Subject: Robot-arm desk lamp for our rental range

We rent furniture and lighting to offices, show flats and film sets. Clients keep asking for a desk lamp that looks like a small white industrial robot arm. It needs no motors: people pose it by hand, and one hand should be enough. We would take 100 a year. It is a premium piece, so looks and a long life count for more than the last saving, but cost still matters.

It stands free on a desk. Its base may cover at most 220 x 130 mm, and the lamp may weigh up to 4 kg with its supply. The middle of the light must reach at least 280 mm beyond the front of the base. The light must sit level at any height from 200 to 330 mm above the desk.

Our lamps get hard use. Reckon with ten settings a day for five years, by people who have never seen the lamp before. It has to stay where it is put, and it must not tip in any pose on a surface that slopes 10 degrees. Scuffs should not show a different colour underneath. Our own staff must be able to tighten a slack arm and change the light unit with hand tools, without soldering.

The light is warm white, 3.6 W at 12 V, and the lamp is fed from a European 230 V wall socket. It is used indoors, at 10 to 35 °C, and IP20 is enough.

We expect the maker to be a small lighting and furniture workshop with the usual metal, wood and plastics machines, printers and a spray booth. It can buy in castings, mouldings, extrusions, sheet work, plating and electronics.

---

**What the pose asks of each joint**

The light needs reach, height and a level face, each set separately. That takes three level axes: shoulder, elbow and wrist. I put them 268 mm and 135 mm apart, with the light's middle 91 mm ahead of the wrist.

I estimate 0.21 kg for the head, 0.34 kg for the upper arm and 0.63 kg for the lower arm, barrels and hubs included. At full reach the weight then asks:

- wrist: 0.21 x 9.81 x 0.068 = 0.14 N m
- elbow: 0.21 x 9.81 x 0.20 + 0.34 x 9.81 x 0.07 = 0.65 N m
- shoulder: about 1.55 N m, of which head and upper arm give 1.35

**No swivel**

A turntable would let the arm point sideways. Within 130 mm of width the pads could stand at most 60 mm from the middle. The 2.2 kg base would then give 2.2 x 9.81 x 0.060 = 1.3 N m, against about 0.9 N m from the arm. The 0.4 N m left moves the lamp's 33 N by 12 mm, and with the centre of mass 100 mm up it tips at about 7 degrees. So the arm only points forward, and the user turns the whole lamp.

**Strips that curl round their joints**

Below the head, each link is one 8 mm strip of white cast acrylic that curls round its joints. The base and upper arm are 96 mm wide and end in pairs of fingers. The lower arm is 46 mm wide and runs between them. The colour goes right through, so a scuff can be polished out, whereas paint would chip to another colour.

The upper arm holds about 141 cm³. In aluminium of the same size it would weigh 0.21 kg more, and add 0.21 x 9.81 x 0.2 = 0.4 N m at the shoulder. About the front pads that is 0.21 x 9.81 x 0.16 = 0.33 N m, over a fifth of the tipping reserve.

**Holding a pose**

Springs that balance the arm would need links or wires alongside it, which spoils the robot shape. Friction is simpler, but its radius matters. An M4 bolt clamping on 9 mm washers works at a mean radius of 3.3 mm, so the shoulder would need 1.55 / (2 x 0.3 x 0.0033) = 780 N, squeezed through acrylic that creeps.

Instead, each joint has a hollow aluminium barrel whose journals turn in two aluminium hubs. An M4 tie rod draws the hubs against the barrel through two phenolic laminate washers. With a friction coefficient of 0.3:

| Joint | Pull | Mean radius | Holds | Needs |
|---|---|---|---|---|
| Shoulder | 146 N | 25.9 mm | 2.3 N m | 1.55 N m |
| Elbow | 101 N | 17.4 mm | 1.05 N m | 0.65 N m |
| Wrist | 36 N | 11.4 mm | 0.25 N m | 0.14 N m |

Three disc springs under each nut keep the pull up as the washers wear. After 0.1 mm of wear I estimate that the shoulder still holds 1.9 N m.

A dowel in each end of the barrel keys the washer. It also runs in an arc groove in the hub, whose ends are the stops: 44 degrees of travel at the shoulder, 90 at elbow and wrist.

**Keying metal to acrylic**

Clamping the strips would craze them or work loose. Shoulder screws, 4 mm across, seat on the metal and only key the strip. Two of them hold the lower arm to the shoulder barrel. At slip each takes 2.3 / (2 x 0.034) = 34 N on 4 x 4 mm of acrylic, about 2 MPa. Bending adds to that: I expect about 11 MPa at a screw hole in the base's collars while the shoulder slips. It isn't shown that the acrylic bears this for 10 x 365 x 5 = 18,250 settings without crazing: fatigue at the hole's edge, and pushes against the stops, have to be worked out and then tested. The near fingers' holes are 1 mm longer across the lamp, so their hubs can follow the springs.

**A base that has to be heavy**

The front pads stand 39 mm ahead of the shoulder axis, under two aluminium spurs that are bonded to the front of the base's collars. At full reach the arm pulls with about 1.1 N m about these pads. Without ballast the base weighs about 0.5 kg. Even if all of that sat at the back of a 220 mm footprint it would give only 0.5 x 9.81 x 0.21 = 1.0 N m.

So the hollow base holds three steel blocks, 1.66 kg together, centred 132 mm behind those pads: 1.66 x 9.81 x 0.132 = 2.15 N m. Shell and hubs bring this to about 2.6 N m. The two side blocks also tie the sloping front to the floor, so the open seam at the toe carries nothing.

**A bent lower arm and its spine**

A straight lower arm would be shorter and stiffer. The bent one looks like a robot's, and at full reach keeps its own weight closer to the shoulder axis. The price is bending at the knee, about 2 N m at full reach, in a plastic that creeps.

An aluminium channel, 10 x 5 mm, is therefore bonded along the outer face, where it hides the wire, and an equal one along the inner face. One alone would make the length that it covers nearly eight times as stiff as the bare strip. But channel and strip expand differently, which would move the head about 0.5 mm per degree, or about 12 mm between 10 and 35 °C. The two balance each other, and make that length about forty times as stiff. What is left is growth: the light is up to 0.48 m from the shoulder, and acrylic grows 0.07 mm per metre and degree, so 0.48 x 0.07 x 25 = 0.8 mm, and about as much again from the knee.

**Head and light**

Thirty warm white LEDs take 0.3 A at 12 V, which is 3.6 W. Their FR4 board lies against the 2 mm back of an aluminium housing, 65 x 80 mm, which spreads the heat. The housing stands on the lower leaf of a clear 3 mm acrylic hood and shines through it. An M10 x 1 lamp tube joins wrist barrel, turned neck and hood, and its 7.5 mm bore passes the wire.

**Only 12 V in the lamp**

A bought plug-in supply of 12 V and 0.5 A keeps mains out of the plastic base. The cord has a bought switch, and a threaded grip in the base's tail takes any pull. The arm's thin lead plugs into a socket on the base's front, with a loop for the shoulder's travel. It runs in the outer channel, arches over the elbow, is clipped under the upper arm, and passes through wrist barrel and lamp tube to a keyed plug on the board.

**Making a hundred a year**

Moulds for the links would not pay at this number. The strips are laser-cut flat, bent hot on jigs whose mandrels set the curls, and annealed. This asks for constant thickness and an inside radius of at least 8 mm in the white sheet. Key holes are cut after bending, so they sit true to the joint.

Barrels, hubs and neck are turned from 6061 bar. All the aluminium is anodised clear. The ribs of the hubs and of the two larger barrels are milled on an indexing fixture. The side blocks are flame-cut and milled, the middle one is sawn from bar, and the housing and the spurs are milled. Screws, springs, pins, pads and electrical parts are bought.

**Assembly and service**

Socket, cord grip and blocks go into the base first, then screws, covers and spurs. The lead is laid in the outer channel before bonding. At each joint the far hub is keyed first, then barrel, near hub, tie rod and springs follow. The pads wait until the shoulder's screws are in, as the front ones stand in their way. The neck follows, then the hood with the light already in it. Switch and supply come last.

To tighten a joint, hold one nut and turn the other. To change the light, pull its plug and undo one nut.

**Check against the brief**

- Base on the desk: 196 x 114 mm over spurs and tie rods, of 220 x 130 mm allowed. Met.
- Mass: about 3.5 kg estimated, of at most 4 kg. Met, to be confirmed on the scales.
- Reach: 312 mm beyond the base's front, which is the spurs', with the light level; 280 mm is asked. Met.
- Level light: from about 155 to 375 mm, which spans the 200 to 330 mm asked. Met.
- Staying put: missed by most of the 5 to 13 mm that the light would spring back after a shoulder move with one channel. The second channel takes off only the smaller part. The rest comes from the bare strip and the base's fingers beside the shoulder, so these must be stiffened too, and how far the light then still springs back has to be worked out and tested. The drift with temperature is under 2 mm. Against slipping, the friction torque exceeds the weight at all three joints. The coefficient, and five years of ten settings a day, are to be tested.
- Slope of 10 degrees: about 24 estimated forward at full reach, and about 19 sideways with the arm up. To be tested.
- One-hand posing: missed in part. The head tilts with one hand, and so does the upper arm go down: at full reach this takes (1.05 - 0.65) / 0.135 = 3 N at the wrist, where the tail lifts only at 1.5 / 0.23 = 6.5 N. Just short of full reach, though, the same push brings the shoulder to 1.55 + 3 x 0.27 = 2.4 N m, past its 2.3, so the shoulder may sink too. The elbow must therefore be set softer, and by how much has to be worked out with the scatter of friction in both joints. Moving the shoulder forward takes about 5 N at the elbow. With the front pads under the collars, 14 mm ahead of the axis, about 4 N there would already lift the tail, and a softer shoulder would not safely hold full reach. The spurs put the pads 25 mm further ahead and make the base 5 mm longer: the lamp's 33 N adds 33 x 0.025 = 0.8 N m, and at the elbow, 0.3 m up, the tail lifts only at about 4 + 0.8 / 0.3 = 6.7 N. With the arm fully back, its weight no longer helps: the push rises to 2.3 / 0.268 = 8.6 N, while base and arm together hold the tail down to about (2.6 + 0.5) / 0.32 = 9.7 N. A friction coefficient above about 0.34 would use that up, so the push has to be tested in this pose. Raising the arm still wants a finger on the base, unless springs balanced it.
- Robot look: met.
- Colour under scuffs: met but for the blackened screws. The shoulder screws' heads lie flush with the strips, and the base's button heads only 0.2 mm deeper, where a scuff can show bare steel, so all of them must be stainless steel instead. The white strips have one colour right through. Hubs, barrels, neck, channels, spurs and light housing are anodised clear, so that a deep scratch shows nearly the same silver. Grey and black would give dark accents, but a scratch in them would show bare metal.
- Tightening and light change without soldering: met, with two 7 mm spanners for a joint and a 5.5 mm one for the light.
- 12 V, 3.6 W, European socket: met, with 12 x 0.3 = 3.6 W from a 6 W supply on Europlug pins. Warm white isn't shown yet: the board's order must name the LEDs and their colour. Board temperature is to be tested at 35 °C.
- IP20: met. The opening to the LED board is 10 mm wide, too small for a finger, and only 12 V is inside.
- Cost: not costed. Parts and working hours at 100 a year must be priced before release.

The acrylic also gives. I estimate that with one channel the head would sag 10 mm, and 18 mm after years. The second makes this less, and posing takes up what has come by then. How far the light still sinks between two settings stays open, and must be worked out with both channels and the stiffening.

To the buyer: the model that follows does not have the stiffening beside the shoulder, the softer elbow setting and the stainless screws yet. All three must be in, and the stiffening tested together with the pads and the channels, before I release the lamp. Will a finger on the base do for you when the arm is raised?

design.py (build123d, millimetres) builds the pieces and their assembly, and ends with product, the parts list, where each made piece names the folder of its shop programs. Its other words: bodies: what moves as one, the first standing still; joins: how the copies of a body hold; joints: a tree, each at 0 in the pose drawn; holds_by: the pair that keeps a setting, or hand, or load; flexible: thin and springy; stops: copies that meet at the end of a range; cables: drawn only; order: each copy with the way it comes from, and how far; show: about six seconds of the product at work; yearly: how many are made in a year; spec: the ratings, loads, sizes and flows of such a product; drives: what moves each axis; tools: tool points with their payload. Part 1 of 2:

FILE: design.py
"""A desk lamp of three hot-bent strips that curl round three friction joints."""
from dataclasses import dataclass
from math import cos, degrees, radians, sin, sqrt, tan

from build123d import *


# Links are drawn in side view: x to the rear, y up, z across the lamp. Angles run anticlockwise from +x.
ON_FLOOR = (Align.CENTER, Align.CENTER, Align.MIN)
HANGING = (Align.CENTER, Align.CENTER, Align.MAX)
PITCH = {3: 0.5, 4: 0.7}  # ISO metric coarse threads


def polar(length, angle):
    return Vector(length * cos(radians(angle)), length * sin(radians(angle)))


@dataclass
class Strip:
    """The middle line of a bent strip. A step is a straight length, or a bend (radius, angle to the left)."""
    start: Vector
    heading: float
    steps: list

    def station(self, index):
        """The point and the heading at which that step begins."""
        point, heading = self.start, self.heading
        for step in self.steps[:index]:
            if isinstance(step, tuple):
                radius, angle = step
                inward = 90 if angle > 0 else -90
                point += polar(radius, heading + inward) - polar(radius, heading + angle + inward)
                heading += angle
            else:
                point += polar(step, heading)
        return point, heading

    def centre(self, index):
        """The centre of that bend."""
        (point, heading), (radius, angle) = self.station(index), self.steps[index]
        return point + polar(radius, heading + (90 if angle > 0 else -90))

    def part(self, first, last=None):
        return Strip(*self.station(first), self.steps[first:last])

    def line(self, left=0):
        """The line that runs so far to the left of the middle."""
        with BuildLine() as line:
            for index, step in enumerate(self.steps):
                point, heading = self.station(index)
                point += polar(left, heading + 90)
                if isinstance(step, tuple):
                    radius, angle = step
                    JernArc(point, polar(1, heading), radius - (left if angle > 0 else -left), angle)
                else:
                    PolarLine(point, step, heading)
        return line.line

    def edge_face(self, thickness):
        """The strip as seen from the side."""
        with BuildSketch() as face:
            with BuildLine():
                add([self.line(thickness / 2), self.line(-thickness / 2)])
                for point, heading in (self.station(0), self.station(len(self.steps))):
                    Line(point + polar(thickness / 2, heading + 90), point + polar(thickness / 2, heading - 90))
            make_face()
        return face.sketch


# ---- White strips. Each is bent hot on one jig, whose mandrels give its curls their size and place, and is annealed there.
SHEET = 8
WIDTH = 96  # base and upper arm
ARM_WIDTH = 46  # lower arm
TIGHT_RADIUS = SHEET  # inside the base's apex and tail and the upper arm's neck: the least for hot bending
ROOT_RADIUS = 2  # where a finger leaves its strip

# ---- Joints
RIBS = 16
RIB_PITCH = 360 / RIBS
HUB_LENGTH = 22
HUB_WEB = 7  # from the hub's face to the crossbar's back
WINDOW_DEPTH = 7.5
BAR_WIDTH = 8
FIT = 0.1  # off each shaft's diameter
PRESS = 0.02  # dowel holes are reamed so much under size
LEAD_IN = 0.5
MILLED_RADIUS = 1.5  # corners beside the crossbar and in the short notches
WASHER = 1  # thickness of a friction washer
WASHER_PLAY = 0.6  # on its journal
SHORT_NOTCH = 4  # carries the ribs' pattern across a land at the hub's face
STOP_HEIGHT = 3  # of the stop pin above the barrel's shoulder
STOP_GROOVE_DEPTH = 2.5
STOP_PLAY = 0.4  # groove over pin
TIE_ROD = 4  # M4
TIE_ROD_LENGTH = 114
TIE_ROD_CLEARANCE = 4.3
DISCS = 3  # disc springs under each nut, stacked turn about for travel
FINE_TEETH = 24  # inside each end of the shoulder barrel
FINE_TOOTH = 2  # high
FINE_GAP = 3  # between two teeth; its bottom is round
FINE_LENGTH = 6

# Shoulder screws 4 x 6, M3, key hubs and barrels to their strips. They seat on the metal, are locked by a nylon patch, and don't squeeze the acrylic
KEY_D, KEY_LENGTH, KEY_RELIEF = 4, 6, 1  # the ground shoulder, and its relief under the head
KEY_PLAY = 0.04  # off the shoulder, which is ground to f9
KEY_THREAD, KEY_THREAD_LENGTH = 3, 7
KEY_NECK, KEY_NECK_LENGTH = 2.2, 1.5
KEY_HEAD, KEY_HEAD_HEIGHT, KEY_HEX = 7, 3, 2
KEY_COUNTERBORE = 7.5  # in the strips
KEY_FLOAT = 1  # the near fingers' holes are so much longer across the lamp, so that their hubs follow the springs
SPOT_FACE, SPOT_FACE_DEPTH = 6, 1  # on a solid land between two ribs
BARREL_SPREAD = 1.5 * RIB_PITCH  # a barrel's two screws, to each side of their middle
BARREL_SCREW_Z = 3  # off the middle, so that a barrel goes in one way only


@dataclass
class Joint:
    """Two hubs in the fingers of one link, and between them the barrel of the other."""
    seat: float  # inside the curls
    root: float  # diameter under the ribs
    notch: float  # width between two ribs
    mouth: float  # the hub's outer bore
    journal: float  # the hub's inner bore
    journal_length: float  # at elbow and wrist it ends short of the hub's screws
    bore: float  # the barrel's bore
    relief: float  # diameter of the recesses that lighten the barrel
    recesses: tuple  # where each begins and ends; the wall between them takes the screws or the lamp tube
    shoulders: float  # the barrel's length between its journals
    finger: float  # width of a finger
    recess: float  # of the crossbar below the hub's face
    bar_angle: float
    hub_angle: float  # the middle between a hub's two screws, one of which stands near the finger's root
    spread: float  # of those screws, to each side
    barrel_angle: float  # the middle between the barrel's screws, or where the neck stands
    pin: tuple  # the stop pin's diameter and length
    disc: tuple  # DIN 2093: series, thickness, free height, and force at three quarters of its travel
    squeeze: float  # of each disc spring
    travel: tuple  # up and back, down and forward

    @property
    def curl(self):
        """Radius of the strip's middle line round the joint."""
        return (self.seat + SHEET) / 2

    @property
    def screw_seat(self):
        """Radius at which a screw's shoulder bears."""
        return self.seat / 2 - SPOT_FACE_DEPTH

    @property
    def hub_bar(self):
        """The crossbar's angle in the near hub, whose screws lie to both sides of +x."""
        return self.bar_angle - self.hub_angle

    @property
    def hub_z(self):
        return self.shoulders / 2 + WASHER

    @property
    def bar_z(self):
        return self.hub_z + HUB_LENGTH - self.recess

    @property
    def barrel_length(self):
        return self.shoulders + 2 * self.journal_length

    @property
    def finger_z(self):
        return (WIDTH - self.finger) / 2

    @property
    def pin_radius(self):
        return (self.journal + self.root) / 4

    @property
    def pin_angle(self):
        """The pin's place in the groove, whose middle lies opposite the hub's screws."""
        return self.hub_angle + 180 - sum(self.travel) / 2

    @property
    def groove_angle(self):
        """Between the centres of the groove's round ends."""
        return self.travel[1] - self.travel[0] - degrees(STOP_PLAY / self.pin_radius)


HEAD_TILT = -5  # nose up
SHOULDER = Joint(seat=64, root=57, notch=7, mouth=49, journal=46, journal_length=15, bore=42, relief=54, recesses=((-17, -1), (7, 17)), shoulders=54,
                 finger=18, recess=1.5, bar_angle=176, hub_angle=176 + 3.5 * RIB_PITCH, spread=RIB_PITCH, barrel_angle=181,
                 pin=(3, 10), disc=("A", 0.4, 0.6, 210), squeeze=0.1, travel=(-29, 15))
ELBOW = Joint(seat=44, root=39, notch=4.4, mouth=33, journal=30, journal_length=9, bore=27, relief=36, recesses=((-19, -1), (7, 19)), shoulders=54,
              finger=18, recess=1.5, bar_angle=256, hub_angle=256 - 1.5 * RIB_PITCH, spread=RIB_PITCH, barrel_angle=104,
              pin=(2, 8), disc=("B", 0.3, 0.55, 118), squeeze=0.15, travel=(-45, 45))
WRIST = Joint(seat=31, root=27, notch=3.2, mouth=20, journal=18, journal_length=9, bore=15, relief=24, recesses=((-17, -7), (7, 17)), shoulders=50,
              finger=22, recess=0.5, bar_angle=195, hub_angle=195, spread=1.5 * RIB_PITCH, barrel_angle=180 + HEAD_TILT,
              pin=(2, 8), disc=("C", 0.2, 0.45, 39), squeeze=0.15, travel=(-45, 45))
BEND = TIGHT_RADIUS + SHEET / 2

# ---- Base: one strip, from the collars' ends up the front, over the apex, round the tail, along the floor and up the toe
STAND_OFF = 1  # the feet lift the collars and the lower arm's curl so far off the table
SHOULDER_AT = Vector(0, SHOULDER.curl + SHEET / 2 + STAND_OFF)
FLOOR = 2.2  # the floor's underside, above the table
COLLAR_END = 30
FRONT_ANGLE = 44
REAR_ANGLE = 41.5
FRONT_LENGTH = 76.5  # from the collar to the apex
FINGER_ROOT = 28  # along the front
TOE_AT = 16  # along the front: the toe's middle ends square under it
TOE_BEND = 12 + SHEET / 2
SEAM = 0.2  # at the toe; it stays open and carries nothing, as the side blocks tie the front to the floor
FLOOR_TOP = FLOOR + SHEET
FRONT_START = SHOULDER_AT + polar(SHOULDER.curl, FRONT_ANGLE - 90)


def on_front(along, height):
    """A point so far along the front, and so far outside its middle line."""
    return FRONT_START + polar(along, FRONT_ANGLE) + polar(height, FRONT_ANGLE + 90)


APEX = on_front(FRONT_LENGTH, -BEND)
REAR_LENGTH = (APEX.Y - FLOOR_TOP - TIGHT_RADIUS) / sin(radians(REAR_ANGLE))
TAIL = APEX + polar(REAR_LENGTH, -REAR_ANGLE)
TOE_END = on_front(TOE_AT, -SHEET / 2 - SEAM)
TOE_LENGTH = (TOE_END.Y - FLOOR_TOP + SHEET / 2 - TOE_BEND * (1 - sin(radians(FRONT_ANGLE)))) / cos(radians(FRONT_ANGLE))
TOE = TOE_END + polar(TOE_LENGTH, FRONT_ANGLE - 90) + polar(TOE_BEND, FRONT_ANGLE)
BASE = Strip(SHOULDER_AT + polar(SHOULDER.curl, COLLAR_END), COLLAR_END + 90, [
    (SHOULDER.curl, 270 + FRONT_ANGLE - COLLAR_END), FINGER_ROOT, FRONT_LENGTH - FINGER_ROOT,
    (BEND, -FRONT_ANGLE - REAR_ANGLE), REAR_LENGTH, (BEND, REAR_ANGLE - 180), TAIL.X - TOE.X, (TOE_BEND, FRONT_ANGLE - 90), TOE_LENGTH])

COVER = 5  # thickness
COVER_GAP = 0.5
COVER_NOSE_RADIUS = 2
COVER_SCREWS = [(54, 28), (89.5, 59), (130, 19)]
BASE_SCREW, BASE_SCREW_LENGTH = 4, 12  # M4 button heads
BASE_CLEARANCE, BASE_COUNTERBORE, BASE_COUNTERBORE_DEPTH = 4.5, 8, 2.4
BASE_THREAD_DEPTH = 11
BALLAST = 30  # thickness of each side block
BALLAST_GAP = 1.5  # round its flame-cut sides; its milled sides bear on front and floor
BALLAST_NOSE, BALLAST_CHIN, BALLAST_SOLE = 30, (49, 23), 78  # along the front; under the cover's first screw; where it meets the floor
BALLAST_CORNERS = [  # from the nose up the front, and back along the floor
    on_front(BALLAST_NOSE, -SHEET / 2), on_front(FRONT_LENGTH - BALLAST_GAP, -SHEET / 2),
    APEX + polar(TIGHT_RADIUS - BALLAST_GAP, 90 - REAR_ANGLE), *(TAIL + polar(TIGHT_RADIUS - BALLAST_GAP, angle) for angle in (90 - REAR_ANGLE, -REAR_ANGLE / 2)),
    Vector(TAIL.X - BALLAST_GAP, FLOOR_TOP), Vector(BALLAST_SOLE, FLOOR_TOP), Vector(BALLAST_CHIN)]
BAY = WIDTH - 2 * COVER - 2 * BALLAST  # between the side blocks
MIDDLE_BAR, MIDDLE_LENGTH, MIDDLE_X, MIDDLE_SCREW_PITCH = 25, 32, 99, 14  # the block in the bay
FLOOR_SCREW_X = (88, 114)
FLOOR_SCREW_Z = (BAY + BALLAST) / 2
FRONT_SCREW_ALONG, FRONT_SCREW_Z = (52, 68), 20  # clear of the collars; they lead the shoulder's torque into the side blocks
FOOT_D, FOOT_HEIGHT, FOOT_RECESS, FOOT_RECESS_RADIUS = 10, 5, 11, 0.5
FOOT_X = (-39, 129)  # the front pair stands under the spurs, and the rear pair is sunk into the floor
SPUR_LENGTH, SPUR_TOP, SPUR_RADIUS = 12, 36, 4  # bonded to the collars' front, clear of the hubs' screws; the top is above the table
FEET = [Vector(x, FOOT_HEIGHT, way * SHOULDER.finger_z) for x in FOOT_X for way in (1, -1)]

# ---- Lower arm, about the shoulder axis
LOWER_LEG, LOWER_LEG_ANGLE = 165, 39.5
UPPER_LEG, UPPER_LEG_ANGLE = 193, 143
KNEE = 16 + SHEET / 2
SHOULDER_CURL_END, ELBOW_CURL_END = 30, 335
CURL_END_RADIUS = 5  # the corners at both ends of the strip
LOWER_ARM = Strip(polar(SHOULDER.curl, SHOULDER_CURL_END), SHOULDER_CURL_END - 90, [
    (SHOULDER.curl, LOWER_LEG_ANGLE - SHOULDER_CURL_END - 270), LOWER_LEG, (KNEE, UPPER_LEG_ANGLE - LOWER_LEG_ANGLE), UPPER_LEG,
    (ELBOW.curl, ELBOW_CURL_END - UPPER_LEG_ANGLE + 90)])
ELBOW_AT = SHOULDER_AT + LOWER_ARM.centre(4)

# Two equal aluminium channels, bonded on with a tough, elastic adhesive, are the lower arm's spine: they don't creep, and balance each other as they expand
CHANNEL_WIDTH, CHANNEL_HEIGHT = 10, 5
CHANNEL_END_RADIUS, CHANNEL_EDGE_RADIUS = 4.5, 2
CHANNEL_START, CHANNEL_END = 55, 41  # short of the two curls
GROOVE_WIDTH, GROOVE_DEPTH = 4, 2.5  # for the wire
CHANNEL_OFFSET = (SHEET + CHANNEL_HEIGHT) / 2


def beside_arm(left):
    """The channels' run, so far to the left of the lower arm's middle line."""
    return Strip(LOWER_ARM.station(1)[0] + polar(CHANNEL_START, LOWER_LEG_ANGLE) + polar(left, LOWER_LEG_ANGLE + 90), LOWER_LEG_ANGLE,
                 [LOWER_LEG - CHANNEL_START, (KNEE - left, UPPER_LEG_ANGLE - LOWER_LEG_ANGLE), UPPER_LEG - CHANNEL_END])


CHANNEL = beside_arm(-CHANNEL_OFFSET)  # the outer one, which holds the wire

# ---- Upper arm, about the elbow axis
ELBOW_FINGER_END, WRIST_FINGER_END = 60, 357
RISER, RISER_ANGLE = 8, 99  # from the elbow collar up to the plate
PLATE, PLATE_ANGLE = 96, 177
ELBOW_ROOT, WRIST_ROOT = 3, 2.5  # how far the fingers run into the plate
UPPER_ARM = Strip(polar(ELBOW.curl, ELBOW_FINGER_END), ELBOW_FINGER_END - 90, [
    (ELBOW.curl, RISER_ANGLE - ELBOW_FINGER_END - 270), RISER, (BEND, PLATE_ANGLE - RISER_ANGLE), ELBOW_ROOT,
    PLATE - ELBOW_ROOT - WRIST_ROOT, WRIST_ROOT, (WRIST.curl, WRIST_FINGER_END - PLATE_ANGLE + 90)])
WRIST_AT = ELBOW_AT + UPPER_ARM.centre(6)
CLIP_ALONG, CLIP_Z = 64, -27  # the wire's clip under the plate
CLIP_BORE, CLIP_WIDTH, CLIP_BAND, CLIP_REACH, CLIP_HOLE = 3, 10, 1.2, 9.5, 4.4
CLIP_SCREW, CLIP_SCREW_LENGTH = 4, 10
CLIP_AT = UPPER_ARM.station(4)[0] + polar(CLIP_ALONG, PLATE_ANGLE) + polar(SHEET / 2, PLATE_ANGLE + 90)

# ---- Head, about the wrist axis
NECK_D = 22
NECK_REACH = 45.5  # from the wrist axis to the hood
NECK_LENGTH = 37  # the saddle's horns are cut off blunt
NECK_BORE, NECK_END_WALL = 18, 8
NIPPLE_D, NIPPLE_PITCH, NIPPLE_BORE, NIPPLE_LENGTH = 10, 1, 7.5, 50  # M10 x 1 lamp tube, set with thread lock
NIPPLE_CLEARANCE = 10.2
NIPPLE_START = WRIST.bore / 2  # from the wrist axis
NECK_PIN_PITCH, NECK_PIN_HEIGHT = 16, 2.8  # two pins keep the hood level
NECK_PIN = (2, 8)
WRIST_HOLE, WRIST_HOLE_ANGLE = 5, 10  # where the wire enters the barrel
SLEEVE_BORE, SLEEVE_LENGTH = 3.4, 7  # lines that hole
ROD_SLEEVE = (4.2, 5.2, 81.5)  # bore, outside, length: keeps the wire off the tie rod's thread

HOOD_SHEET, HOOD_WIDTH = 3, 106
HOOD_FOOT = 22  # of the back wall, below the neck's axis
HOOD_BACK, HOOD_TOP, HOOD_LEAF = 38, 86, 81
HOOD_SLOPE = 17.5
HOOD_APEX, HOOD_NOSE = 3 + HOOD_SHEET / 2, 8.5 + HOOD_SHEET / 2
HOOD_FOOT_RADIUS, HOOD_LEAF_RADIUS = 4, 10
HOOD = Strip(Vector(-NECK_REACH - HOOD_SHEET / 2, -HOOD_FOOT), 90,
             [HOOD_BACK, (HOOD_APEX, 90 + HOOD_SLOPE), HOOD_TOP, (HOOD_NOSE, 180 - HOOD_SLOPE), HOOD_LEAF])
LEAF_TOP = HOOD.station(4)[0].Y + HOOD_SHEET / 2

PANEL_X = -91
PANEL_LENGTH, PANEL_WIDTH, PANEL_RADIUS = 65, 80, 2
PANEL_BACK, PANEL_WALL, POCKET_RADIUS = 2, 1.5, 3
BOARD, BOARD_GAP = 1.6, 0.5
SPACER_D, SPACER_LENGTH = 6, 6
PANEL_HEIGHT = PANEL_BACK + BOARD + SPACER_LENGTH
PANEL_STUD, PANEL_STUD_LENGTH, PANEL_CLEARANCE = 3, 18, 3.2  # M3 self-clinching stud
# JST PH socket on the board's back, standing out through the housing, and its keyed plug
PAD_X, PAD_PITCH, PAD_HOLE = 22, 2, 0.75
PH_WIDTH, PH_LENGTH, PH_HEIGHT, PH_WALL = 4.5, 5.9, 6, 0.5
PH_OFFSET = 0.55  # of the body from its pins
PH_DEPTH, PH_GRIP, PH_KEY = 4.8, 2, 1  # the plug goes in so far and stands out so far; width of its key
PH_PIN, PH_TAIL = 0.6, 3.4
PH_TIGHT = 0.04  # the plug's friction lock
PANEL_WIRE_HOLE = 10
LED_COLUMNS, LED_COLUMN_PITCH = 5, 6
LED_ROWS, LED_ROW_PITCH = 6, 12.5

# ---- Electrics
CORD, CORE, WIRE = 5.2, 2, 1.5  # round cord H03VV-F 2 x 0.75, one of its cores, one core of the twin wire
CORD_ANGLE = -28  # out of the tail

# DC socket 3.5 x 1.35 for the arm's lead, screwed into the front, which is too thick for its nut, and the lead's moulded angle plug
JACK_THREAD, JACK_PITCH, JACK_LENGTH = 8, 0.75, 12
JACK_FLANGE, JACK_FLANGE_HEIGHT = 10.2, 1.5
JACK_MOUTH, JACK_DEPTH, JACK_PIN = 3.9, 9, 1.3
JACK_TAG, JACK_TAG_PITCH = (1.6, 0.3, 5), 2.6  # centre pin (plus), sleeve, and a switch tag that stays free
JACK_ALONG, JACK_Z = 48, -6
PLUG_BARREL, PLUG_BARREL_LENGTH = 3.5, 8.5
PLUG_D, PLUG_HEIGHT, PLUG_REACH, PLUG_TAIL = 7.5, 10, 14, 5.5
PLUG_WIRE_HEIGHT = PLUG_HEIGHT - PLUG_D / 2

# Cord grip M10 x 1, screwed in from inside, so that a pull bears on its shoulder
GRIP_D = 10  # thread, major diameter
GRIP_TL = 10  # length of the thread
GRIP_BODY = 13  # diameter of the body
GRIP_H = 14  # height of the body above z = 0
GRIP_BORE = 7  # bore for the cord
GRIP_SCREW = 4  # clamping screw, major diameter
GRIP_ZS = 7.7  # height of the clamping screw's axis
GRIP_PITCH = 1
GRIP_SEAT = sqrt(TIGHT_RADIUS ** 2 - (GRIP_BODY / 2) ** 2)  # its shoulder meets the tail's hollow here

# Switch in the cord
SWITCH_L = 68  # length along the cord
SWITCH_W = 27  # width at the middle
SWITCH_H = 19  # shell height
SWITCH_END_W = 13  # width at the ends
SWITCH_END_H = 13  # height at the ends
SWITCH_ROCKER_L = 17  # rocker length
SWITCH_ROCKER_W = 10  # rocker width
SWITCH_TILT = 8  # rocker tilt each way
SWITCH_CORD_W = 6.8  # cord entry, across
SWITCH_CORD_H = 6.8  # cord entry, high
SWITCH_ENTRY = 9  # depth of the entry to the cord clamp
ROCKER_Z = SWITCH_H - 0.2 * SWITCH_ROCKER_L
SWITCH_X, CORD_RUN = 130, 212  # the cord lies across the table, so far behind the shoulder axis

# Plug-in supply with Europlug pins to EN 50075, and the socket for its DC plug
SUPPLY_W = 40  # case width
SUPPLY_L = 62  # case height on the wall
SUPPLY_DEEP = 28  # how far it stands out from the socket
SUPPLY_PIN = 4  # mains pin diameter
SUPPLY_PITCH = 18.6  # between the mains pins
SUPPLY_BARREL = 5.5  # DC plug, outside diameter
SUPPLY_BORE = 2.1  # DC plug, hole; its inside is plus
SUPPLY_REACH = 102  # from the mains pins to the DC plug's collar; the 1.5 m lead is drawn short
SOCKET_D, SOCKET_LENGTH, SOCKET_DEPTH = 11, 32, 10
SOCKET_X, SUPPLY_RUN = 165, 265

# ---- Standard parts
BUTTON_HEAD = {4: (7.6, 2.2, 2.5)}  # ISO 7380: diameter, height, key
LOCK_NUT = {3: (5.5, 2.4, 4), 4: (7, 3.2, 5)}  # ISO 10511: across flats, hexagon, height
ROD_WASHER = (4.3, 9, 0.8)  # ISO 7089 M4
PANEL_WASHER = (3.2, 9, 0.8)  # ISO 7093 M3
NIPPLE_WASHER = (10.5, 20, 2)
NIPPLE_NUT_AF, NIPPLE_NUT_HEIGHT = 14, 3
DISC_OD, DISC_ID = 8, 4.2  # DIN 2093


def radial(centre, angle, radius, z=0):
    """A place at that radius from an axis across the lamp, its own z pointing outward."""
    return Location(centre + Vector(0, 0, z), (0, 0, angle)) * Location((radius, 0, 0), (0, 90, 0))


def finger_screws(joint, centre, ends=(1, -1)):
    return [radial(centre, joint.hub_angle + way * joint.spread, joint.screw_seat, end * joint.finger_z) for end in ends for way in (-1, 1)]


def barrel_screws(joint, centre):
    return [radial(centre, joint.barrel_angle + way * BARREL_SPREAD, joint.screw_seat, BARREL_SCREW_Z) for way in (-1, 1)]


def front_screws(height, z):
    return [radial(on_front(along, height), FRONT_ANGLE + 90, 0, z) for along in FRONT_SCREW_ALONG]


FLOOR_THREADS = [Vector(x, 0, way * FLOOR_SCREW_Z) for way in (1, -1) for x in FLOOR_SCREW_X] + [Vector(MIDDLE_X + way * MIDDLE_SCREW_PITCH / 2, 0) for way in (1, -1)]
FLOOR_SCREWS = [radial(place + Vector(0, FLOOR + BASE_COUNTERBORE_DEPTH), -90, 0) for place in FLOOR_THREADS]
FRONT_SCREWS = [place for way in (1, -1) for place in front_screws(SHEET / 2 - BASE_COUNTERBORE_DEPTH, way * FRONT_SCREW_Z)]
JACK_SEAT = radial(on_front(JACK_ALONG, SHEET / 2), FRONT_ANGLE + 90, 0, JACK_Z)
CLIP_SEAT = radial(CLIP_AT, PLATE_ANGLE + 90, 0, CLIP_Z + CLIP_REACH)
NECK_PINS = [way * NECK_PIN_PITCH / 2 for way in (1, -1)]


def screw_hole(clearance, counterbore):
    """What is cut from a strip for a sunk head that bears on z = 0."""
    with BuildPart() as hole:
        Cylinder(counterbore / 2, SHEET, align=ON_FLOOR)
        Cylinder(clearance / 2, SHEET, align=HANGING)
    return hole.part


def key_outline(width, slot):
    """Round, or longer by slot across the lamp."""
    with BuildSketch() as outline:
        if slot:
            SlotOverall(width + slot, width)
        else:
            Circle(width / 2)
    return outline.sketch


def key_hole(slot=0):
    """What is cut from a curl for a shoulder screw that seats on z = 0."""
    with BuildPart() as hole:
        extrude(key_outline(KEY_D, slot), KEY_LENGTH, dir=(0, 0, 1))
        extrude(key_outline(KEY_COUNTERBORE, slot).moved(Pos(Z=KEY_LENGTH)), SHEET / 2, dir=(0, 0, 1))
    return hole.part


def finger_holes(joint, centre):
    """The far hub is located, and the near one floats."""
    return [place * key_hole(slot) for end, slot in ((1, KEY_FLOAT), (-1, 0)) for place in finger_screws(joint, centre, [end])]


def key_thread(joint):
    """What is cut from a land for a shoulder screw that seats on z = 0: a spot face, and a thread through the wall."""
    with BuildPart() as hole:
        Cylinder(SPOT_FACE / 2, SPOT_FACE_DEPTH, align=ON_FLOOR)
        Cylinder(KEY_THREAD / 2, joint.screw_seat - joint.bore / 3, align=HANGING)
    return hole.part


def foot_recess():
    """Its floor lies on z = 0."""
    with BuildPart() as recess:
        Cylinder(FOOT_RECESS / 2, FOOT_HEIGHT, align=ON_FLOOR)
        fillet(recess.edges().sort_by(Axis.Z)[0], FOOT_RECESS_RADIUS)
    return recess.part


def tapped_hole(d, depth):
    """A blind thread below z = 0, with the tap drill's run-out and point."""
    core, drilled = (d - PITCH[d]) / 2, depth + 3 * PITCH[d]
    with BuildPart() as hole:
        with BuildSketch(Plane.XZ):
            Polygon((0, 0), (0, -drilled - core / tan(radians(59))), (core, -drilled), (core, -depth), (d / 2, -depth), (d / 2, 0), align=None)
        revolve(axis=Axis.Z)
    return hole.part


def fingers(strip, joint):
    """The two fingers that carry a joint's hubs."""
    with BuildPart() as pair:
        extrude(strip.edge_face(SHEET).moved(Pos(Z=WIDTH / 2)), joint.finger, dir=(0, 0, -1))
        mirror(about=Plane.XY)
    return pair.part


def edges_through(part, point, z):
    """The two edges that run through the sheet at that point of its middle line, at +z and -z."""
    return [edge for edge in part.edges() for way in (1, -1) if (edge.center() - point - Vector(0, 0, way * z)).length < 0.01]


def cover_outline():
    """The base's hollow, less a gap all round."""
    inset = SHEET / 2 + COVER_GAP
    walls = Strip(on_front(TOE_AT + inset, 0), FRONT_ANGLE, [FRONT_LENGTH - TOE_AT - inset, *BASE.steps[3:-1], TOE_LENGTH + SEAM - COVER_GAP])
    with BuildSketch() as outline:
        with BuildLine():
            add(walls.line(-inset))
        make_face()
        fillet(outline.vertices().sort_by(Axis.X)[0], COVER_NOSE_RADIUS)
    return outline.sketch


def make_base_shell():
    with BuildPart() as shell:
        extrude(BASE.part(2).edge_face(SHEET), WIDTH / 2, both=True)
        add(fingers(BASE.part(0, 2), SHOULDER))
        fillet(edges_through(shell, BASE.station(2)[0], WIDTH / 2 - SHOULDER.finger), ROOT_RADIUS)
        add(finger_holes(SHOULDER, SHOULDER_AT), mode=Mode.SUBTRACT)
        with Locations(FLOOR_SCREWS + FRONT_SCREWS):
            add(screw_hole(BASE_CLEARANCE, BASE_COUNTERBORE), mode=Mode.SUBTRACT)
        with Locations(radial(TAIL, CORD_ANGLE, 0)):  # thread of the cord grip
            Cylinder(GRIP_D / 2, TIGHT_RADIUS + SHEET, align=ON_FLOOR, mode=Mode.SUBTRACT)
        with Locations(JACK_SEAT):  # thread of the arm's socket
            Cylinder(JACK_THREAD / 2, SHEET, align=HANGING, mode=Mode.SUBTRACT)
        with Locations([radial(foot, -90, 0) for foot in FEET[2:]]):  # the rear pair
            add(foot_recess(), mode=Mode.SUBTRACT)
    return shell.part


def make_spur():
    """It carries a front foot. Its hollow face fits the collar, whose middle lies on z = 0."""
    with BuildPart() as spur:
        with BuildSketch() as outline:
            with Locations((FOOT_X[0], FOOT_HEIGHT)):
                Rectangle(SPUR_LENGTH, SPUR_TOP - FOOT_HEIGHT, align=(Align.CENTER, Align.MIN))
            fillet(outline.vertices().group_by(Axis.Y)[-1].sort_by(Axis.X)[0], SPUR_RADIUS)
            with Locations(SHOULDER_AT):
                Circle(SHOULDER.curl + SHEET / 2, mode=Mode.SUBTRACT)
        extrude(amount=SHOULDER.finger / 2, both=True)
    return spur.part


def make_near_cover():
    with BuildPart() as cover:
        extrude(cover_outline(), COVER, dir=(0, 0, 1))
        with Locations([(x, y, COVER) for x, y in COVER_SCREWS]):
            CounterBoreHole(BASE_CLEARANCE / 2, BASE_COUNTERBORE / 2, BASE_COUNTERBORE_DEPTH, COVER)
    return cover.part


def make_far_cover():
    with BuildPart() as cover:
        mirror(make_near_cover(), about=Plane.XY)
    return cover.part


def ballast_threads(way):
    """Into the near (1) or far (-1) block, whose inner face lies on z = 0: from the floor, from the front and from the cover."""
    return [*(radial(Vector(x, FLOOR_TOP), -90, 0, way * (FLOOR_SCREW_Z - BAY / 2)) for x in FLOOR_SCREW_X),
            *front_screws(-SHEET / 2, way * (FRONT_SCREW_Z - BAY / 2)),
            *(Location((x, y, way * BALLAST), (90 - 90 * way, 0, 0)) for x, y in COVER_SCREWS)]


def make_near_ballast():
    """A steel block that ties the base's front to its floor, and carries a cover."""
    with BuildPart() as block:
        with BuildSketch():
            Polygon(*reversed(BALLAST_CORNERS), align=None)
        extrude(amount=BALLAST)
        with Locations(ballast_threads(1)):
            add(tapped_hole(BASE_SCREW, BASE_THREAD_DEPTH), mode=Mode.SUBTRACT)
    return block.part


def make_far_ballast():
    with BuildPart() as block:
        mirror(make_near_ballast(), about=Plane.XY)
    return block.part


def make_middle_ballast():
    with BuildPart() as block:
        Box(MIDDLE_LENGTH, MIDDLE_BAR, MIDDLE_BAR)
        with Locations([radial(Vector(way * MIDDLE_SCREW_PITCH / 2, 0), -90, MIDDLE_BAR / 2) for way in (1, -1)]):
            add(tapped_hole(BASE_SCREW, BASE_THREAD_DEPTH), mode=Mode.SUBTRACT)
    return block.part


def make_lower_arm():
    with BuildPart() as arm:
        extrude(LOWER_ARM.edge_face(SHEET), ARM_WIDTH / 2, both=True)
        for end in (0, 5):
            fillet(edges_through(arm, LOWER_ARM.station(end)[0], ARM_WIDTH / 2), CURL_END_RADIUS)
        with Locations(barrel_screws(SHOULDER, LOWER_ARM.centre(0)) + barrel_screws(ELBOW, LOWER_ARM.centre(4))):
            add(key_hole(), mode=Mode.SUBTRACT)
    return arm.part


def channel(way):
    """On the lower arm's inner (1) or outer (-1) face, with its groove toward the arm."""
    strip, rim = beside_arm(way * CHANNEL_OFFSET), KNEE - way * (SHEET / 2 + CHANNEL_HEIGHT)
    with BuildPart() as part:
        extrude(strip.edge_face(CHANNEL_HEIGHT), CHANNEL_WIDTH / 2, both=True)
        for end in (0, 3):
            fillet(edges_through(part, strip.station(end)[0], CHANNEL_WIDTH / 2), CHANNEL_END_RADIUS)
        # From the knee's two outer edges the rounding runs on round the whole rim
        fillet([edge for edge in part.edges().filter_by(GeomType.CIRCLE) if abs(edge.radius - rim) < 0.01], CHANNEL_EDGE_RADIUS)
        extrude(beside_arm(way * SHEET / 2).edge_face(2 * GROOVE_DEPTH), GROOVE_WIDTH / 2, both=True, mode=Mode.SUBTRACT)
    return part.part


def make_cable_channel():
    return channel(-1)


def make_inner_channel():
    return channel(1)


def make_upper_arm():
    with BuildPart() as arm:
        extrude(UPPER_ARM.part(4, 5).edge_face(SHEET), WIDTH / 2, both=True)
        for joint, strip, root, centre in ((ELBOW, UPPER_ARM.part(0, 4), 4, UPPER_ARM.centre(0)), (WRIST, UPPER_ARM.part(5), 5, UPPER_ARM.centre(6))):
            add(fingers(strip, joint))
            fillet(edges_through(arm, UPPER_ARM.station(root)[0], WIDTH / 2 - joint.finger), ROOT_RADIUS)
            add(finger_holes(joint, centre), mode=Mode.SUBTRACT)
        with Locations(CLIP_SEAT):  # thread for the wire's clip
            Cylinder(CLIP_SCREW / 2, SHEET, align=HANGING, mode=Mode.SUBTRACT)
    return arm.part


def notch_angles(spread):
    """Where the notches lie between the ribs. To both sides of +x, where the screws seat, a solid land stands for one."""
    return [spread + k * RIB_PITCH for k in range(1, RIBS) if 2 * spread + k * RIB_PITCH != 360]


def notches(joint, spread):
    with BuildSketch() as pattern:
        with Locations([Rot(Z=angle) * Pos(X=joint.root / 2) for angle in notch_angles(spread)]):
            Rectangle(joint.seat - joint.root, joint.notch, align=(Align.MIN, Align.CENTER))
    return pattern.sketch


def windows(joint):
    """The openings to both sides of a crossbar that lies along x."""
    with BuildSketch() as pair:
        Circle(joint.mouth / 2)
        Rectangle(joint.mouth, BAR_WIDTH, mode=Mode.SUBTRACT)
        fillet([corner for corner in pair.vertices() if abs(abs(corner.Y) - BAR_WIDTH / 2) < 0.01], MILLED_RADIUS)
    return pair.sketch


def hub(joint):
    """The friction face lies on z = 0, and the screws to both sides of +x."""
    lands = (-joint.spread, joint.spread)
    with BuildPart() as part:
        Cylinder((joint.seat - FIT) / 2, HUB_LENGTH, align=ON_FLOOR)
        Cylinder(joint.journal / 2, HUB_LENGTH - HUB_WEB, align=ON_FLOOR, mode=Mode.SUBTRACT)
        chamfer(part.faces().sort_by(Axis.Z)[0].edges(), LEAD_IN)
        extrude(notches(joint, joint.spread), HUB_LENGTH, mode=Mode.SUBTRACT)
        with BuildSketch(Plane.XY.offset(HUB_LENGTH)):
            with Locations([Rot(Z=angle) * Pos(X=joint.root / 2) for angle in lands]):
                RectangleRounded(joint.seat - joint.root, joint.notch, MILLED_RADIUS, align=(Align.MIN, Align.CENTER))
        extrude(amount=-SHORT_NOTCH, mode=Mode.SUBTRACT)
        with Locations((0, 0, HUB_LENGTH)):
            CounterBoreHole(TIE_ROD_CLEARANCE / 2, joint.mouth / 2, joint.recess, HUB_WEB)
        extrude(windows(joint).moved(Location((0, 0, HUB_LENGTH), (0, 0, joint.hub_bar))), WINDOW_DEPTH, dir=(0, 0, -1), mode=Mode.SUBTRACT)
        with BuildSketch():  # groove for the stop pin
            with BuildLine(mode=Mode.PRIVATE):
                path = CenterArc((0, 0), joint.pin_radius, 180 - joint.groove_angle / 2, joint.groove_angle)
            SlotArc(path, joint.pin[0] + STOP_PLAY)
        extrude(amount=STOP_GROOVE_DEPTH, dir=(0, 0, 1), mode=Mode.SUBTRACT)
        with Locations([radial(Vector(), angle, joint.screw_seat, joint.finger_z - joint.hub_z) for angle in lands]):
            add(key_thread(joint), mode=Mode.SUBTRACT)
    return part.part


def barrel(joint, diameter):
    """A hollow drum with a journal and a stop pin's hole at each end; its screws or the neck stand toward +x."""
    pin_d, pin_length = joint.pin
    with BuildPart() as part:
        Cylinder(diameter / 2, joint.shoulders)
        Cylinder((joint.journal - FIT) / 2, joint.barrel_length)
        rims = part.edges().filter_by(GeomType.CIRCLE)
        chamfer(rims.sort_by(SortBy.RADIUS)[-2:] + rims.group_by(Axis.Z)[0] + rims.group_by(Axis.Z)[-1], LEAD_IN)
        Cylinder(joint.bore / 2, joint.barrel_length, mode=Mode.SUBTRACT)
        for start, end in joint.recesses:
            with Locations((0, 0, start)):
                Cylinder(joint.relief / 2, end - start, align=ON_FLOOR, mode=Mode.SUBTRACT)
        for way in (1, -1):
            with BuildSketch(Plane.XY.offset(way * joint.shoulders / 2)):
                with Locations(polar(joint.pin_radius, joint.pin_angle - joint.barrel_angle)):
                    Circle((pin_d - PRESS) / 2)
            extrude(amount=-way * (pin_length - STOP_HEIGHT + 1), mode=Mode.SUBTRACT)
    return part.part


def ribbed_barrel(joint):
    with BuildPart() as part:
        add(barrel(joint, joint.seat - FIT))
        extrude(notches(joint, BARREL_SPREAD), joint.shoulders / 2, both=True, mode=Mode.SUBTRACT)
        with Locations([radial(Vector(), way * BARREL_SPREAD, joint.screw_seat, BARREL_SCREW_Z) for way in (-1, 1)]):
            add(key_thread(joint), mode=Mode.SUBTRACT)
    return part.part


def friction_washer(joint):
    """The stop pin passes through it on +x, and so keys it to the barrel."""
    with BuildPart() as washer:
        with BuildSketch():
            Circle(joint.root / 2)
            Circle((joint.journal + WASHER_PLAY) / 2, mode=Mode.SUBTRACT)
            with Locations((joint.pin_radius, 0)):
                Circle((joint.pin[0] + 2 * FIT) / 2, mode=Mode.SUBTRACT)
        extrude(amount=WASHER)
    return washer.part


def make_shoulder_hub():
    return hub(SHOULDER)


def make_far_shoulder_hub():
    with BuildPart() as part:
        mirror(make_shoulder_hub(), about=Plane.XZ)
    return part.part


def make_elbow_hub():
    return hub(ELBOW)


def make_far_elbow_hub():
    with BuildPart() as part:
        mirror(make_elbow_hub(), about=Plane.XZ)
    return part.part


def make_wrist_hub():
    return hub(WRIST)


def make_shoulder_barrel():
    with BuildPart() as part:
        add(ribbed_barrel(SHOULDER))
        for way in (1, -1):
            with BuildSketch(Plane.XY.offset(way * SHOULDER.barrel_length / 2)):  # the ring of fine teeth
                Circle(SHOULDER.bore / 2 + LEAD_IN)
                Circle(SHOULDER.bore / 2 - FINE_TOOTH, mode=Mode.SUBTRACT)
                with PolarLocations((SHOULDER.bore - FINE_GAP) / 2, FINE_TEETH):
                    Circle(FINE_GAP / 2, mode=Mode.SUBTRACT)
            extrude(amount=-way * FINE_LENGTH)
    return part.part


def make_elbow_barrel():
    return ribbed_barrel(ELBOW)


def make_wrist_barrel():
    with BuildPart() as part:
        add(barrel(WRIST, WRIST.root))
        with Locations(radial(Vector(), 0, 0)):  # M10 x 1 for the lamp tube
            Cylinder(NIPPLE_D / 2, WRIST.root / 2, align=ON_FLOOR, mode=Mode.SUBTRACT)
        with Locations(radial(Vector(), WRIST_HOLE_ANGLE - WRIST.barrel_angle, 0)):
            Cylinder(WRIST_HOLE / 2, WRIST.root / 2, align=ON_FLOOR, mode=Mode.SUBTRACT)
    return part.part


def make_shoulder_washer():
    return friction_washer(SHOULDER)


def make_elbow_washer():
    return friction_washer(ELBOW)


def make_wrist_washer():
    return friction_washer(WRIST)


def make_neck():
    """The hood bears on z = 0; the saddle at the other end sits on the wrist barrel."""
    with BuildPart() as neck:
        Cylinder(NECK_D / 2, NECK_LENGTH, align=ON_FLOOR)
        chamfer(neck.faces().sort_by(Axis.Z)[0].edges(), LEAD_IN)
        with Locations((0, 0, NECK_LENGTH)):
            CounterBoreHole(NIPPLE_CLEARANCE / 2, NECK_BORE / 2, NECK_LENGTH - NECK_END_WALL, NECK_LENGTH)
        with Locations((0, 0, NECK_REACH)):
            Cylinder(WRIST.root / 2, 2 * NECK_D, rotation=(0, 90, 0), mode=Mode.SUBTRACT)
        with Locations([(0, y) for y in NECK_PINS]):
            Cylinder((NECK_PIN[0] - PRESS) / 2, NECK_PIN[1] - NECK_PIN_HEIGHT + 1, align=ON_FLOOR, mode=Mode.SUBTRACT)
    return neck.part


def make_hood():
    with BuildPart() as hood:
        extrude(HOOD.edge_face(HOOD_SHEET), HOOD_WIDTH / 2, both=True)
        fillet(edges_through(hood, HOOD.station(0)[0], HOOD_WIDTH / 2), HOOD_FOOT_RADIUS)
        fillet(edges_through(hood, HOOD.station(5)[0], HOOD_WIDTH / 2), HOOD_LEAF_RADIUS)
        with BuildSketch(Plane.YZ.offset(-NECK_REACH)):  # lamp tube and pins
            Circle(NIPPLE_CLEARANCE / 2)
            with Locations([(y, 0) for y in NECK_PINS]):
                Circle((NECK_PIN[0] + 2 * FIT) / 2)
        extrude(amount=-HOOD_SHEET, mode=Mode.SUBTRACT)
        with Locations(radial(Vector(PANEL_X, LEAF_TOP), 90, 0)):
            Cylinder(PANEL_CLEARANCE / 2, HOOD_SHEET, align=HANGING, mode=Mode.SUBTRACT)
    return hood.part


def make_panel_housing():
    """The LED board's heat spreader: its back lies on z = 0, and its rim on the hood's leaf."""
    with BuildPart() as housing:
        with BuildSketch():
            RectangleRounded(PANEL_LENGTH, PANEL_WIDTH, PANEL_RADIUS)
            Circle(PANEL_STUD / 2, mode=Mode.SUBTRACT)
            with Locations((PAD_X + PH_OFFSET, 0)):
                Circle(PANEL_WIRE_HOLE / 2, mode=Mode.SUBTRACT)
        extrude(amount=PANEL_HEIGHT)
        with BuildSketch(Plane.XY.offset(PANEL_BACK)):
            RectangleRounded(PANEL_LENGTH - 2 * PANEL_WALL, PANEL_WIDTH - 2 * PANEL_WALL, POCKET_RADIUS)
        extrude(amount=PANEL_HEIGHT, mode=Mode.SUBTRACT)
    return housing.part


def make_led_board():
    with BuildPart() as board:
        with BuildSketch():
            RectangleRounded(PANEL_LENGTH - 2 * (PANEL_WALL + BOARD_GAP), PANEL_WIDTH - 2 * (PANEL_WALL + BOARD_GAP), POCKET_RADIUS)
            Circle(PANEL_CLEARANCE / 2, mode=Mode.SUBTRACT)
            with Locations((PAD_X, PAD_PITCH / 2), (PAD_X, -PAD_PITCH / 2)):
                Circle(PAD_HOLE / 2, mode=Mode.SUBTRACT)
        extrude(amount=BOARD)
    return board.part


# ---- Bought parts
def make_button_screw(d, length):
    head, height, key = BUTTON_HEAD[d]
    with BuildPart() as screw:
        with BuildSketch(Plane.XZ):
            with BuildLine():
                Polyline((0.4 * head / 2, height), (0, height), (0, -length), (d / 2, -length), (d / 2, 0), (head / 2, 0), (head / 2, 0.15 * height))
                RadiusArc((head / 2, 0.15 * height), (0.4 * head / 2, height), -0.6 * head)
            make_face()
        revolve(axis=Axis.Z)
        with BuildSketch(Plane.XY.offset(height)):
            RegularPolygon(key / 2, 6, major_radius=False)
        extrude(amount=-0.65 * height, mode=Mode.SUBTRACT)
    return screw.part


def make_key_screw():
    """The shoulder's end lies on z = 0."""
    with BuildPart() as screw:
        with Locations((0, 0, KEY_LENGTH)):
            Cylinder(KEY_HEAD / 2, KEY_HEAD_HEIGHT, align=ON_FLOOR)
            chamfer(screw.edges().sort_by(Axis.Z)[-1], 0.3)
            Cylinder(0.47 * KEY_D, KEY_RELIEF, align=HANGING)
        Cylinder((KEY_D - KEY_PLAY) / 2, KEY_LENGTH - KEY_RELIEF, align=ON_FLOOR)
        chamfer(screw.edges().sort_by(Axis.Z)[0], 0.1)
        Cylinder(KEY_NECK / 2, KEY_NECK_LENGTH, align=HANGING)
        with Locations((0, 0, -KEY_NECK_LENGTH)):
            Cylinder(KEY_THREAD / 2, KEY_THREAD_LENGTH - KEY_NECK_LENGTH, align=HANGING)
        chamfer(screw.edges().sort_by(Axis.Z)[0], 0.3)
        with BuildSketch(Plane.XY.offset(KEY_LENGTH + KEY_HEAD_HEIGHT)):
            RegularPolygon(KEY_HEX / 2, 6, major_radius=False)
        extrude(amount=-KEY_HEAD_HEIGHT / 2, mode=Mode.SUBTRACT)
    return screw.part


def make_lock_nut(d):
    flats, hexagon, height = LOCK_NUT[d]
    with BuildPart() as nut:
        with BuildSketch():
            RegularPolygon(flats / 2, 6, major_radius=False)
        extrude(amount=hexagon)
        Cylinder(0.47 * flats, height, align=ON_FLOOR)
        fillet(nut.edges().sort_by(Axis.Z)[-1], 0.5)
        Hole(d / 2)
    return nut.part


def make_ring(bore, outside, height):
    with BuildPart() as ring:
        Cylinder(outside / 2, height, align=ON_FLOOR)
        Hole(bore / 2)
    return ring.part


def make_pin(d, length):
    with BuildPart() as pin:
        Cylinder(d / 2, length, align=ON_FLOOR)
        chamfer(pin.edges().filter_by(GeomType.CIRCLE), d / 10)
    return pin.part


def make_tie_rod():
    with BuildPart() as rod:
        Cylinder(TIE_ROD / 2, TIE_ROD_LENGTH, align=HANGING)
        chamfer(rod.edges().filter_by(GeomType.CIRCLE), 0.4)
    return rod.part


def make_disc_spring(joint):
    _, thickness, height, _ = joint.disc
    with BuildPart() as disc:
        with BuildSketch(Plane.XZ):
            Polygon((DISC_OD / 2, 0), (DISC_OD / 2, thickness), (DISC_ID / 2, height), (DISC_ID / 2, height - thickness), align=None)
        revolve(axis=Axis.Z)
    return disc.part


def make_nipple_nut():
    with BuildPart() as nut:
        with BuildSketch():
            RegularPolygon(NIPPLE_NUT_AF / 2, 6, major_radius=False)
        extrude(amount=NIPPLE_NUT_HEIGHT)
        Hole(NIPPLE_D / 2)
    return nut.part


def make_foot():
    with BuildPart() as foot:
        Cone(0.42 * FOOT_D, FOOT_D / 2, FOOT_HEIGHT, align=HANGING)
    return foot.part


def make_jack_body():
    """The flange bears on z = 0."""
    with BuildPart() as body:
        Cylinder(JACK_THREAD / 2, JACK_LENGTH, align=HANGING)
        Cylinder(JACK_FLANGE / 2, JACK_FLANGE_HEIGHT, align=ON_FLOOR)
        chamfer(body.edges().sort_by(Axis.Z)[-1], LEAD_IN)
        with Locations((0, 0, JACK_FLANGE_HEIGHT)):
            Hole(JACK_MOUTH / 2, JACK_DEPTH)
    return body.part


def make_jack_contacts():
    with BuildPart() as contacts:
        with Locations((0, 0, JACK_FLANGE_HEIGHT - JACK_DEPTH)):
            Cylinder(JACK_PIN / 2, JACK_DEPTH - 1, align=ON_FLOOR)
        fillet(contacts.edges().group_by(Axis.Z)[-1], 0.3 * JACK_PIN)
        with Locations((0, 0, -JACK_LENGTH)), GridLocations(1, JACK_TAG_PITCH, 1, 3):
            Box(*JACK_TAG, align=HANGING)
        with Locations(Location((0, 0, -JACK_LENGTH - 0.65 * JACK_TAG[2]), (90, 0, 0))):  # eyes for the cores
            Cylinder(0.28 * JACK_TAG[0], JACK_THREAD, mode=Mode.SUBTRACT)
    return contacts.part


def make_arm_plug():
    """Its grip bears on the socket at z = 0, and the lead leaves toward -x."""
    with BuildPart() as plug:
        Cylinder(PLUG_BARREL / 2, PLUG_BARREL_LENGTH, align=HANGING)
        Hole(JACK_PIN / 2)
        Cylinder(PLUG_D / 2, PLUG_HEIGHT, align=ON_FLOOR)
        fillet(plug.edges().sort_by(Axis.Z)[-1], 1)
        with Locations(Location((0, 0, PLUG_WIRE_HEIGHT), (0, -90, 0))):
            Cylinder(PLUG_TAIL / 2, PLUG_REACH, align=ON_FLOOR)
    return plug.part


def make_led_socket():
    """It stands on z = 0, with its pins in a row along y."""
    with BuildPart() as socket:
        with Locations((PH_OFFSET, 0)):
            Box(PH_WIDTH, PH_LENGTH, PH_HEIGHT, align=ON_FLOOR)
        with BuildSketch(Plane.XY.offset(PH_HEIGHT)):
            add(led_plug_outline())
        extrude(amount=-PH_DEPTH, mode=Mode.SUBTRACT)
        with GridLocations(1, PAD_PITCH, 1, 2):
            Cylinder(PH_PIN / 2, PH_TAIL, align=HANGING)
    return socket.part


def led_plug_outline(tight=0):
    with BuildSketch() as outline:
        with Locations((PH_OFFSET, 0)):
            Rectangle(PH_WIDTH - 2 * PH_WALL + tight, PH_LENGTH - 2 * PH_WALL + tight)
            Rectangle(PH_WIDTH / 2, PH_KEY, align=(Align.MAX, Align.CENTER))
    return outline.sketch


def make_led_plug():
    """Its grip bears on the socket at z = 0."""
    with BuildPart() as plug:
        extrude(led_plug_outline(PH_TIGHT), PH_DEPTH, dir=(0, 0, -1))
        with Locations((PH_OFFSET, 0)):
            Box(PH_WIDTH, PH_LENGTH, PH_GRIP, align=ON_FLOOR)
        with GridLocations(1, PAD_PITCH, 1, 2):
            Cylinder((WIRE + FIT) / 2, PH_GRIP, align=ON_FLOOR, mode=Mode.SUBTRACT)
    return plug.part


def make_clip():
    """The wire runs along y, and the legs lie on z = 0 toward +x."""
    loop = CLIP_BORE / 2 + CLIP_BAND
    with BuildPart() as clip:
        with BuildSketch():
            with Locations((CLIP_REACH, 0)):
                Circle(CLIP_WIDTH / 2)
                Rectangle(CLIP_REACH, CLIP_WIDTH, align=(Align.MAX, Align.CENTER))
                Circle(CLIP_HOLE / 2, mode=Mode.SUBTRACT)
        extrude(amount=2 * CLIP_BAND)
        with Locations(Location((0, 0, loop), (90, 0, 0))):
            Cylinder(loop, CLIP_WIDTH)
            Cylinder(CLIP_BORE / 2, CLIP_WIDTH, mode=Mode.SUBTRACT)
    return clip.part


def make_grip_body():
    r, b = GRIP_BODY / 2, GRIP_BORE / 2
    with BuildPart() as body:
        with BuildSketch(Plane.XZ):
            Polygon((b, -GRIP_TL), (GRIP_D / 2 - 0.5, -GRIP_TL), (GRIP_D / 2, 0.5 - GRIP_TL), (GRIP_D / 2, 0), (r, 0), (r, GRIP_H - 1.2), (r - 1.2, GRIP_H), (b + 0.6, GRIP_H), (b, GRIP_H - 0.6), align=None)
        revolve(axis=Axis.Z)
        with Locations(Location((r, 0, GRIP_ZS), (0, 90, 0))):  # tapped hole of the clamping screw
            Cylinder(GRIP_SCREW / 2 + 0.03, 2 * r, mode=Mode.SUBTRACT)
    return body.part


def make_grip_clamp_screw():
    inner, outer = GRIP_BORE / 2 + 0.1, GRIP_BODY / 2 + 2.5
    with BuildPart() as screw:
        with Locations(Location(((inner + outer) / 2, 0, GRIP_ZS), (0, 90, 0))):
            Cylinder(GRIP_SCREW / 2, outer - inner)
        with Locations((outer, 0, GRIP_ZS)):
            Box(2.4, 2 * GRIP_SCREW, 0.8, mode=Mode.SUBTRACT)  # screwdriver slot
    return screw.part


def switch_helper():
    """The closed shell, with a cord entry at each end."""
    with BuildPart() as shell:
        with BuildSketch():
            Rectangle(0.5 * SWITCH_L, SWITCH_W)
            Rectangle(SWITCH_L, SWITCH_END_W)
            make_hull()
            fillet([v for v in vertices() if abs(v.X) < 0.4 * SWITCH_L], 0.2 * SWITCH_L)
        extrude(amount=SWITCH_H)
        with BuildSketch(Plane.XZ):
            with Locations((0, SWITCH_H / 2)):
                Rectangle(0.6 * SWITCH_L, SWITCH_H)
                Rectangle(SWITCH_L, SWITCH_END_H)
            make_hull()
        extrude(amount=SWITCH_W, both=True, mode=Mode.INTERSECT)
        fillet(shell.edges(), 2.5)
        for side in (-1, 1):
            with BuildSketch(Plane((side * SWITCH_L / 2, 0, SWITCH_H / 2), (0, 1, 0), (-side, 0, 0))):
                RectangleRounded(SWITCH_CORD_W, SWITCH_CORD_H, 0.49 * SWITCH_CORD_H)
            extrude(amount=SWITCH_ENTRY, mode=Mode.SUBTRACT)
    return shell.part


def make_switch_base():
    with BuildPart() as base:
        add(switch_helper())
        with Locations((0, 0, SWITCH_H)):
            Box(2 * SWITCH_L, 2 * SWITCH_W, SWITCH_H, mode=Mode.SUBTRACT)
        with Locations((-0.23 * SWITCH_L, 0, 0), (0.23 * SWITCH_L, 0, 0)):  # sunk screws that hold the cover
            Cylinder(2.8, 4, mode=Mode.SUBTRACT)
            Box(4, 0.8, 6, mode=Mode.SUBTRACT)
    return base.part

def make_switch_cover():
    pivot = SWITCH_H - 0.2 * SWITCH_ROCKER_L
    with BuildPart() as cover:
        add(switch_helper())
        Box(2 * SWITCH_L, 2 * SWITCH_W, SWITCH_H, mode=Mode.SUBTRACT)
        with Locations((0, 0, SWITCH_H)):
            Box(SWITCH_ROCKER_L + 0.5, SWITCH_ROCKER_W + 0.4, SWITCH_H - 1, mode=Mode.SUBTRACT)
        with Locations(Location((0, 0, pivot), (90, 0, 0))):
            Cylinder(1.05, SWITCH_ROCKER_W + 2.4, mode=Mode.SUBTRACT)
    return cover.part


def make_switch_rocker():
    r, pivot = SWITCH_ROCKER_L / 2, SWITCH_H - 0.2 * SWITCH_ROCKER_L
    with BuildPart() as rocker:
        with BuildSketch(Plane.XZ):
            with Locations(Location((0, pivot, 0), (0, 0, SWITCH_TILT))):
                Circle(r)
                Polygon((-r, -1.5), (r, -1.5), (r, 0.58 * r), (0, 0.46 * r), (-r, 0.58 * r), align=None, mode=Mode.INTERSECT)
        extrude(amount=SWITCH_ROCKER_W / 2, both=True)
        with Locations(Location((0, 0, pivot), (90, 0, 0))):
            Cylinder(1, SWITCH_ROCKER_W + 2)
    return rocker.part


def make_line_socket():
    """The mouth lies on z = 0, and the cord leaves at -z."""
    with BuildPart() as socket:
        Cylinder(SOCKET_D / 2, SOCKET_LENGTH, align=HANGING)
        chamfer(socket.edges().sort_by(Axis.Z)[0], 2)
        Hole(SUPPLY_BARREL / 2, SOCKET_DEPTH)
        Cylinder(SUPPLY_BORE / 2 - 0.05, SOCKET_DEPTH, align=HANGING)
    return socket.part


def make_supply_case():
    with BuildPart() as case:
        with Locations((0, -4, SUPPLY_DEEP / 2)):
            Box(SUPPLY_W, SUPPLY_L, SUPPLY_DEEP)
        fillet(case.edges().filter_by(Axis.Z), 6)
        fillet(case.faces().sort_by(Axis.Z)[-1].edges(), 3)
        with BuildSketch(Plane.XY.offset(-17)):  # the nose fills the socket's well
            Polygon((17.6, 0), (12.6, 6.8), (-12.6, 6.8), (-17.6, 0), (-12.6, -6.8), (12.6, -6.8), align=None)
            fillet(vertices(), 2)
        extrude(amount=17)
        with Locations((-SUPPLY_PITCH / 2, 0, -22), (SUPPLY_PITCH / 2, 0, -22)):
            Cylinder(SUPPLY_PIN / 2 - 0.1, 10)  # the pins' sleeves
        with Locations(Location((0, -4 - SUPPLY_L / 2 - 5, SUPPLY_DEEP / 2), (90, 0, 0))):
            Cone(3.8, 2.8, 10)  # the lead's bend relief
    return case.part


def make_supply_pins():
    with BuildPart() as pins:
        with Locations((-SUPPLY_PITCH / 2, 0, -31.5), (SUPPLY_PITCH / 2, 0, -31.5)):
            Cylinder(SUPPLY_PIN / 2, 9)
        fillet(pins.edges().filter_by(GeomType.CIRCLE).group_by(Axis.Z)[0], 0.35 * SUPPLY_PIN)
    return pins.part


def make_supply_lead():
    start = -4 - SUPPLY_L / 2 - 10
    with BuildPart() as lead:
        with Locations(Location((0, start - 17.5, SUPPLY_DEEP / 2), (90, 0, 0))):
            Cylinder(1.8, 35)
        with Locations(Location((0, start - 46, SUPPLY_DEEP / 2), (90, 0, 0))):
            Cylinder(5, 22)  # the DC plug's grip
        fillet(lead.edges().filter_by(GeomType.CIRCLE).group_by(Axis.Y)[0], 0.8)
    return lead.part


def make_supply_barrel():
    with BuildPart() as barrel:
        with Locations(Location((0, -4 - SUPPLY_L / 2 - 71.75, SUPPLY_DEEP / 2), (90, 0, 0))):
            Cylinder(SUPPLY_BARREL / 2, 9.5)
            Cylinder(SUPPLY_BORE / 2, 9.5, mode=Mode.SUBTRACT)
    return barrel.part


# ---- Places
SIDE_VIEW = Plane((0, 0, 0), x_dir=(0, -1, 0), z_dir=(-1, 0, 0))  # in the room the tail points to -y and the near side to -x


def side(point=Vector(), angle=0, z=0):
    """A place in the room, given in side view."""
    return SIDE_VIEW.location * Location(point + Vector(0, 0, z), (0, 0, angle))


def in_room(vector):
    return list(SIDE_VIEW.from_local_coords(vector))


def both_ends(centre, angle, z):
    """The two ends of a joint, each with its z pointing outward."""
    return [side(centre, angle) * Rot(flip, 0, 0) * Pos(Z=z) for flip in (0, 180)]


JOINTS = {"shoulder": (SHOULDER, SHOULDER_AT), "elbow": (ELBOW, ELBOW_AT), "wrist": (WRIST, WRIST_AT)}
HEAD = side(WRIST_AT, HEAD_TILT)
PANEL = HEAD * Location((PANEL_X, LEAF_TOP + PANEL_HEIGHT, 0), (90, 0, 0))
GRIP = side() * radial(TAIL, CORD_ANGLE + 180, -GRIP_SEAT) * Rot(0, 0, 180)
JACK = side() * JACK_SEAT
LED_SOCKET = PANEL * Location((PAD_X, 0, PANEL_BACK), (180, 0, 0))
CLIP = side(ELBOW_AT) * radial(CLIP_AT, PLATE_ANGLE + 90, 0, CLIP_Z) * Rot(0, 0, 180)
SWITCH = Pos(SWITCH_X, -CORD_RUN, 0)
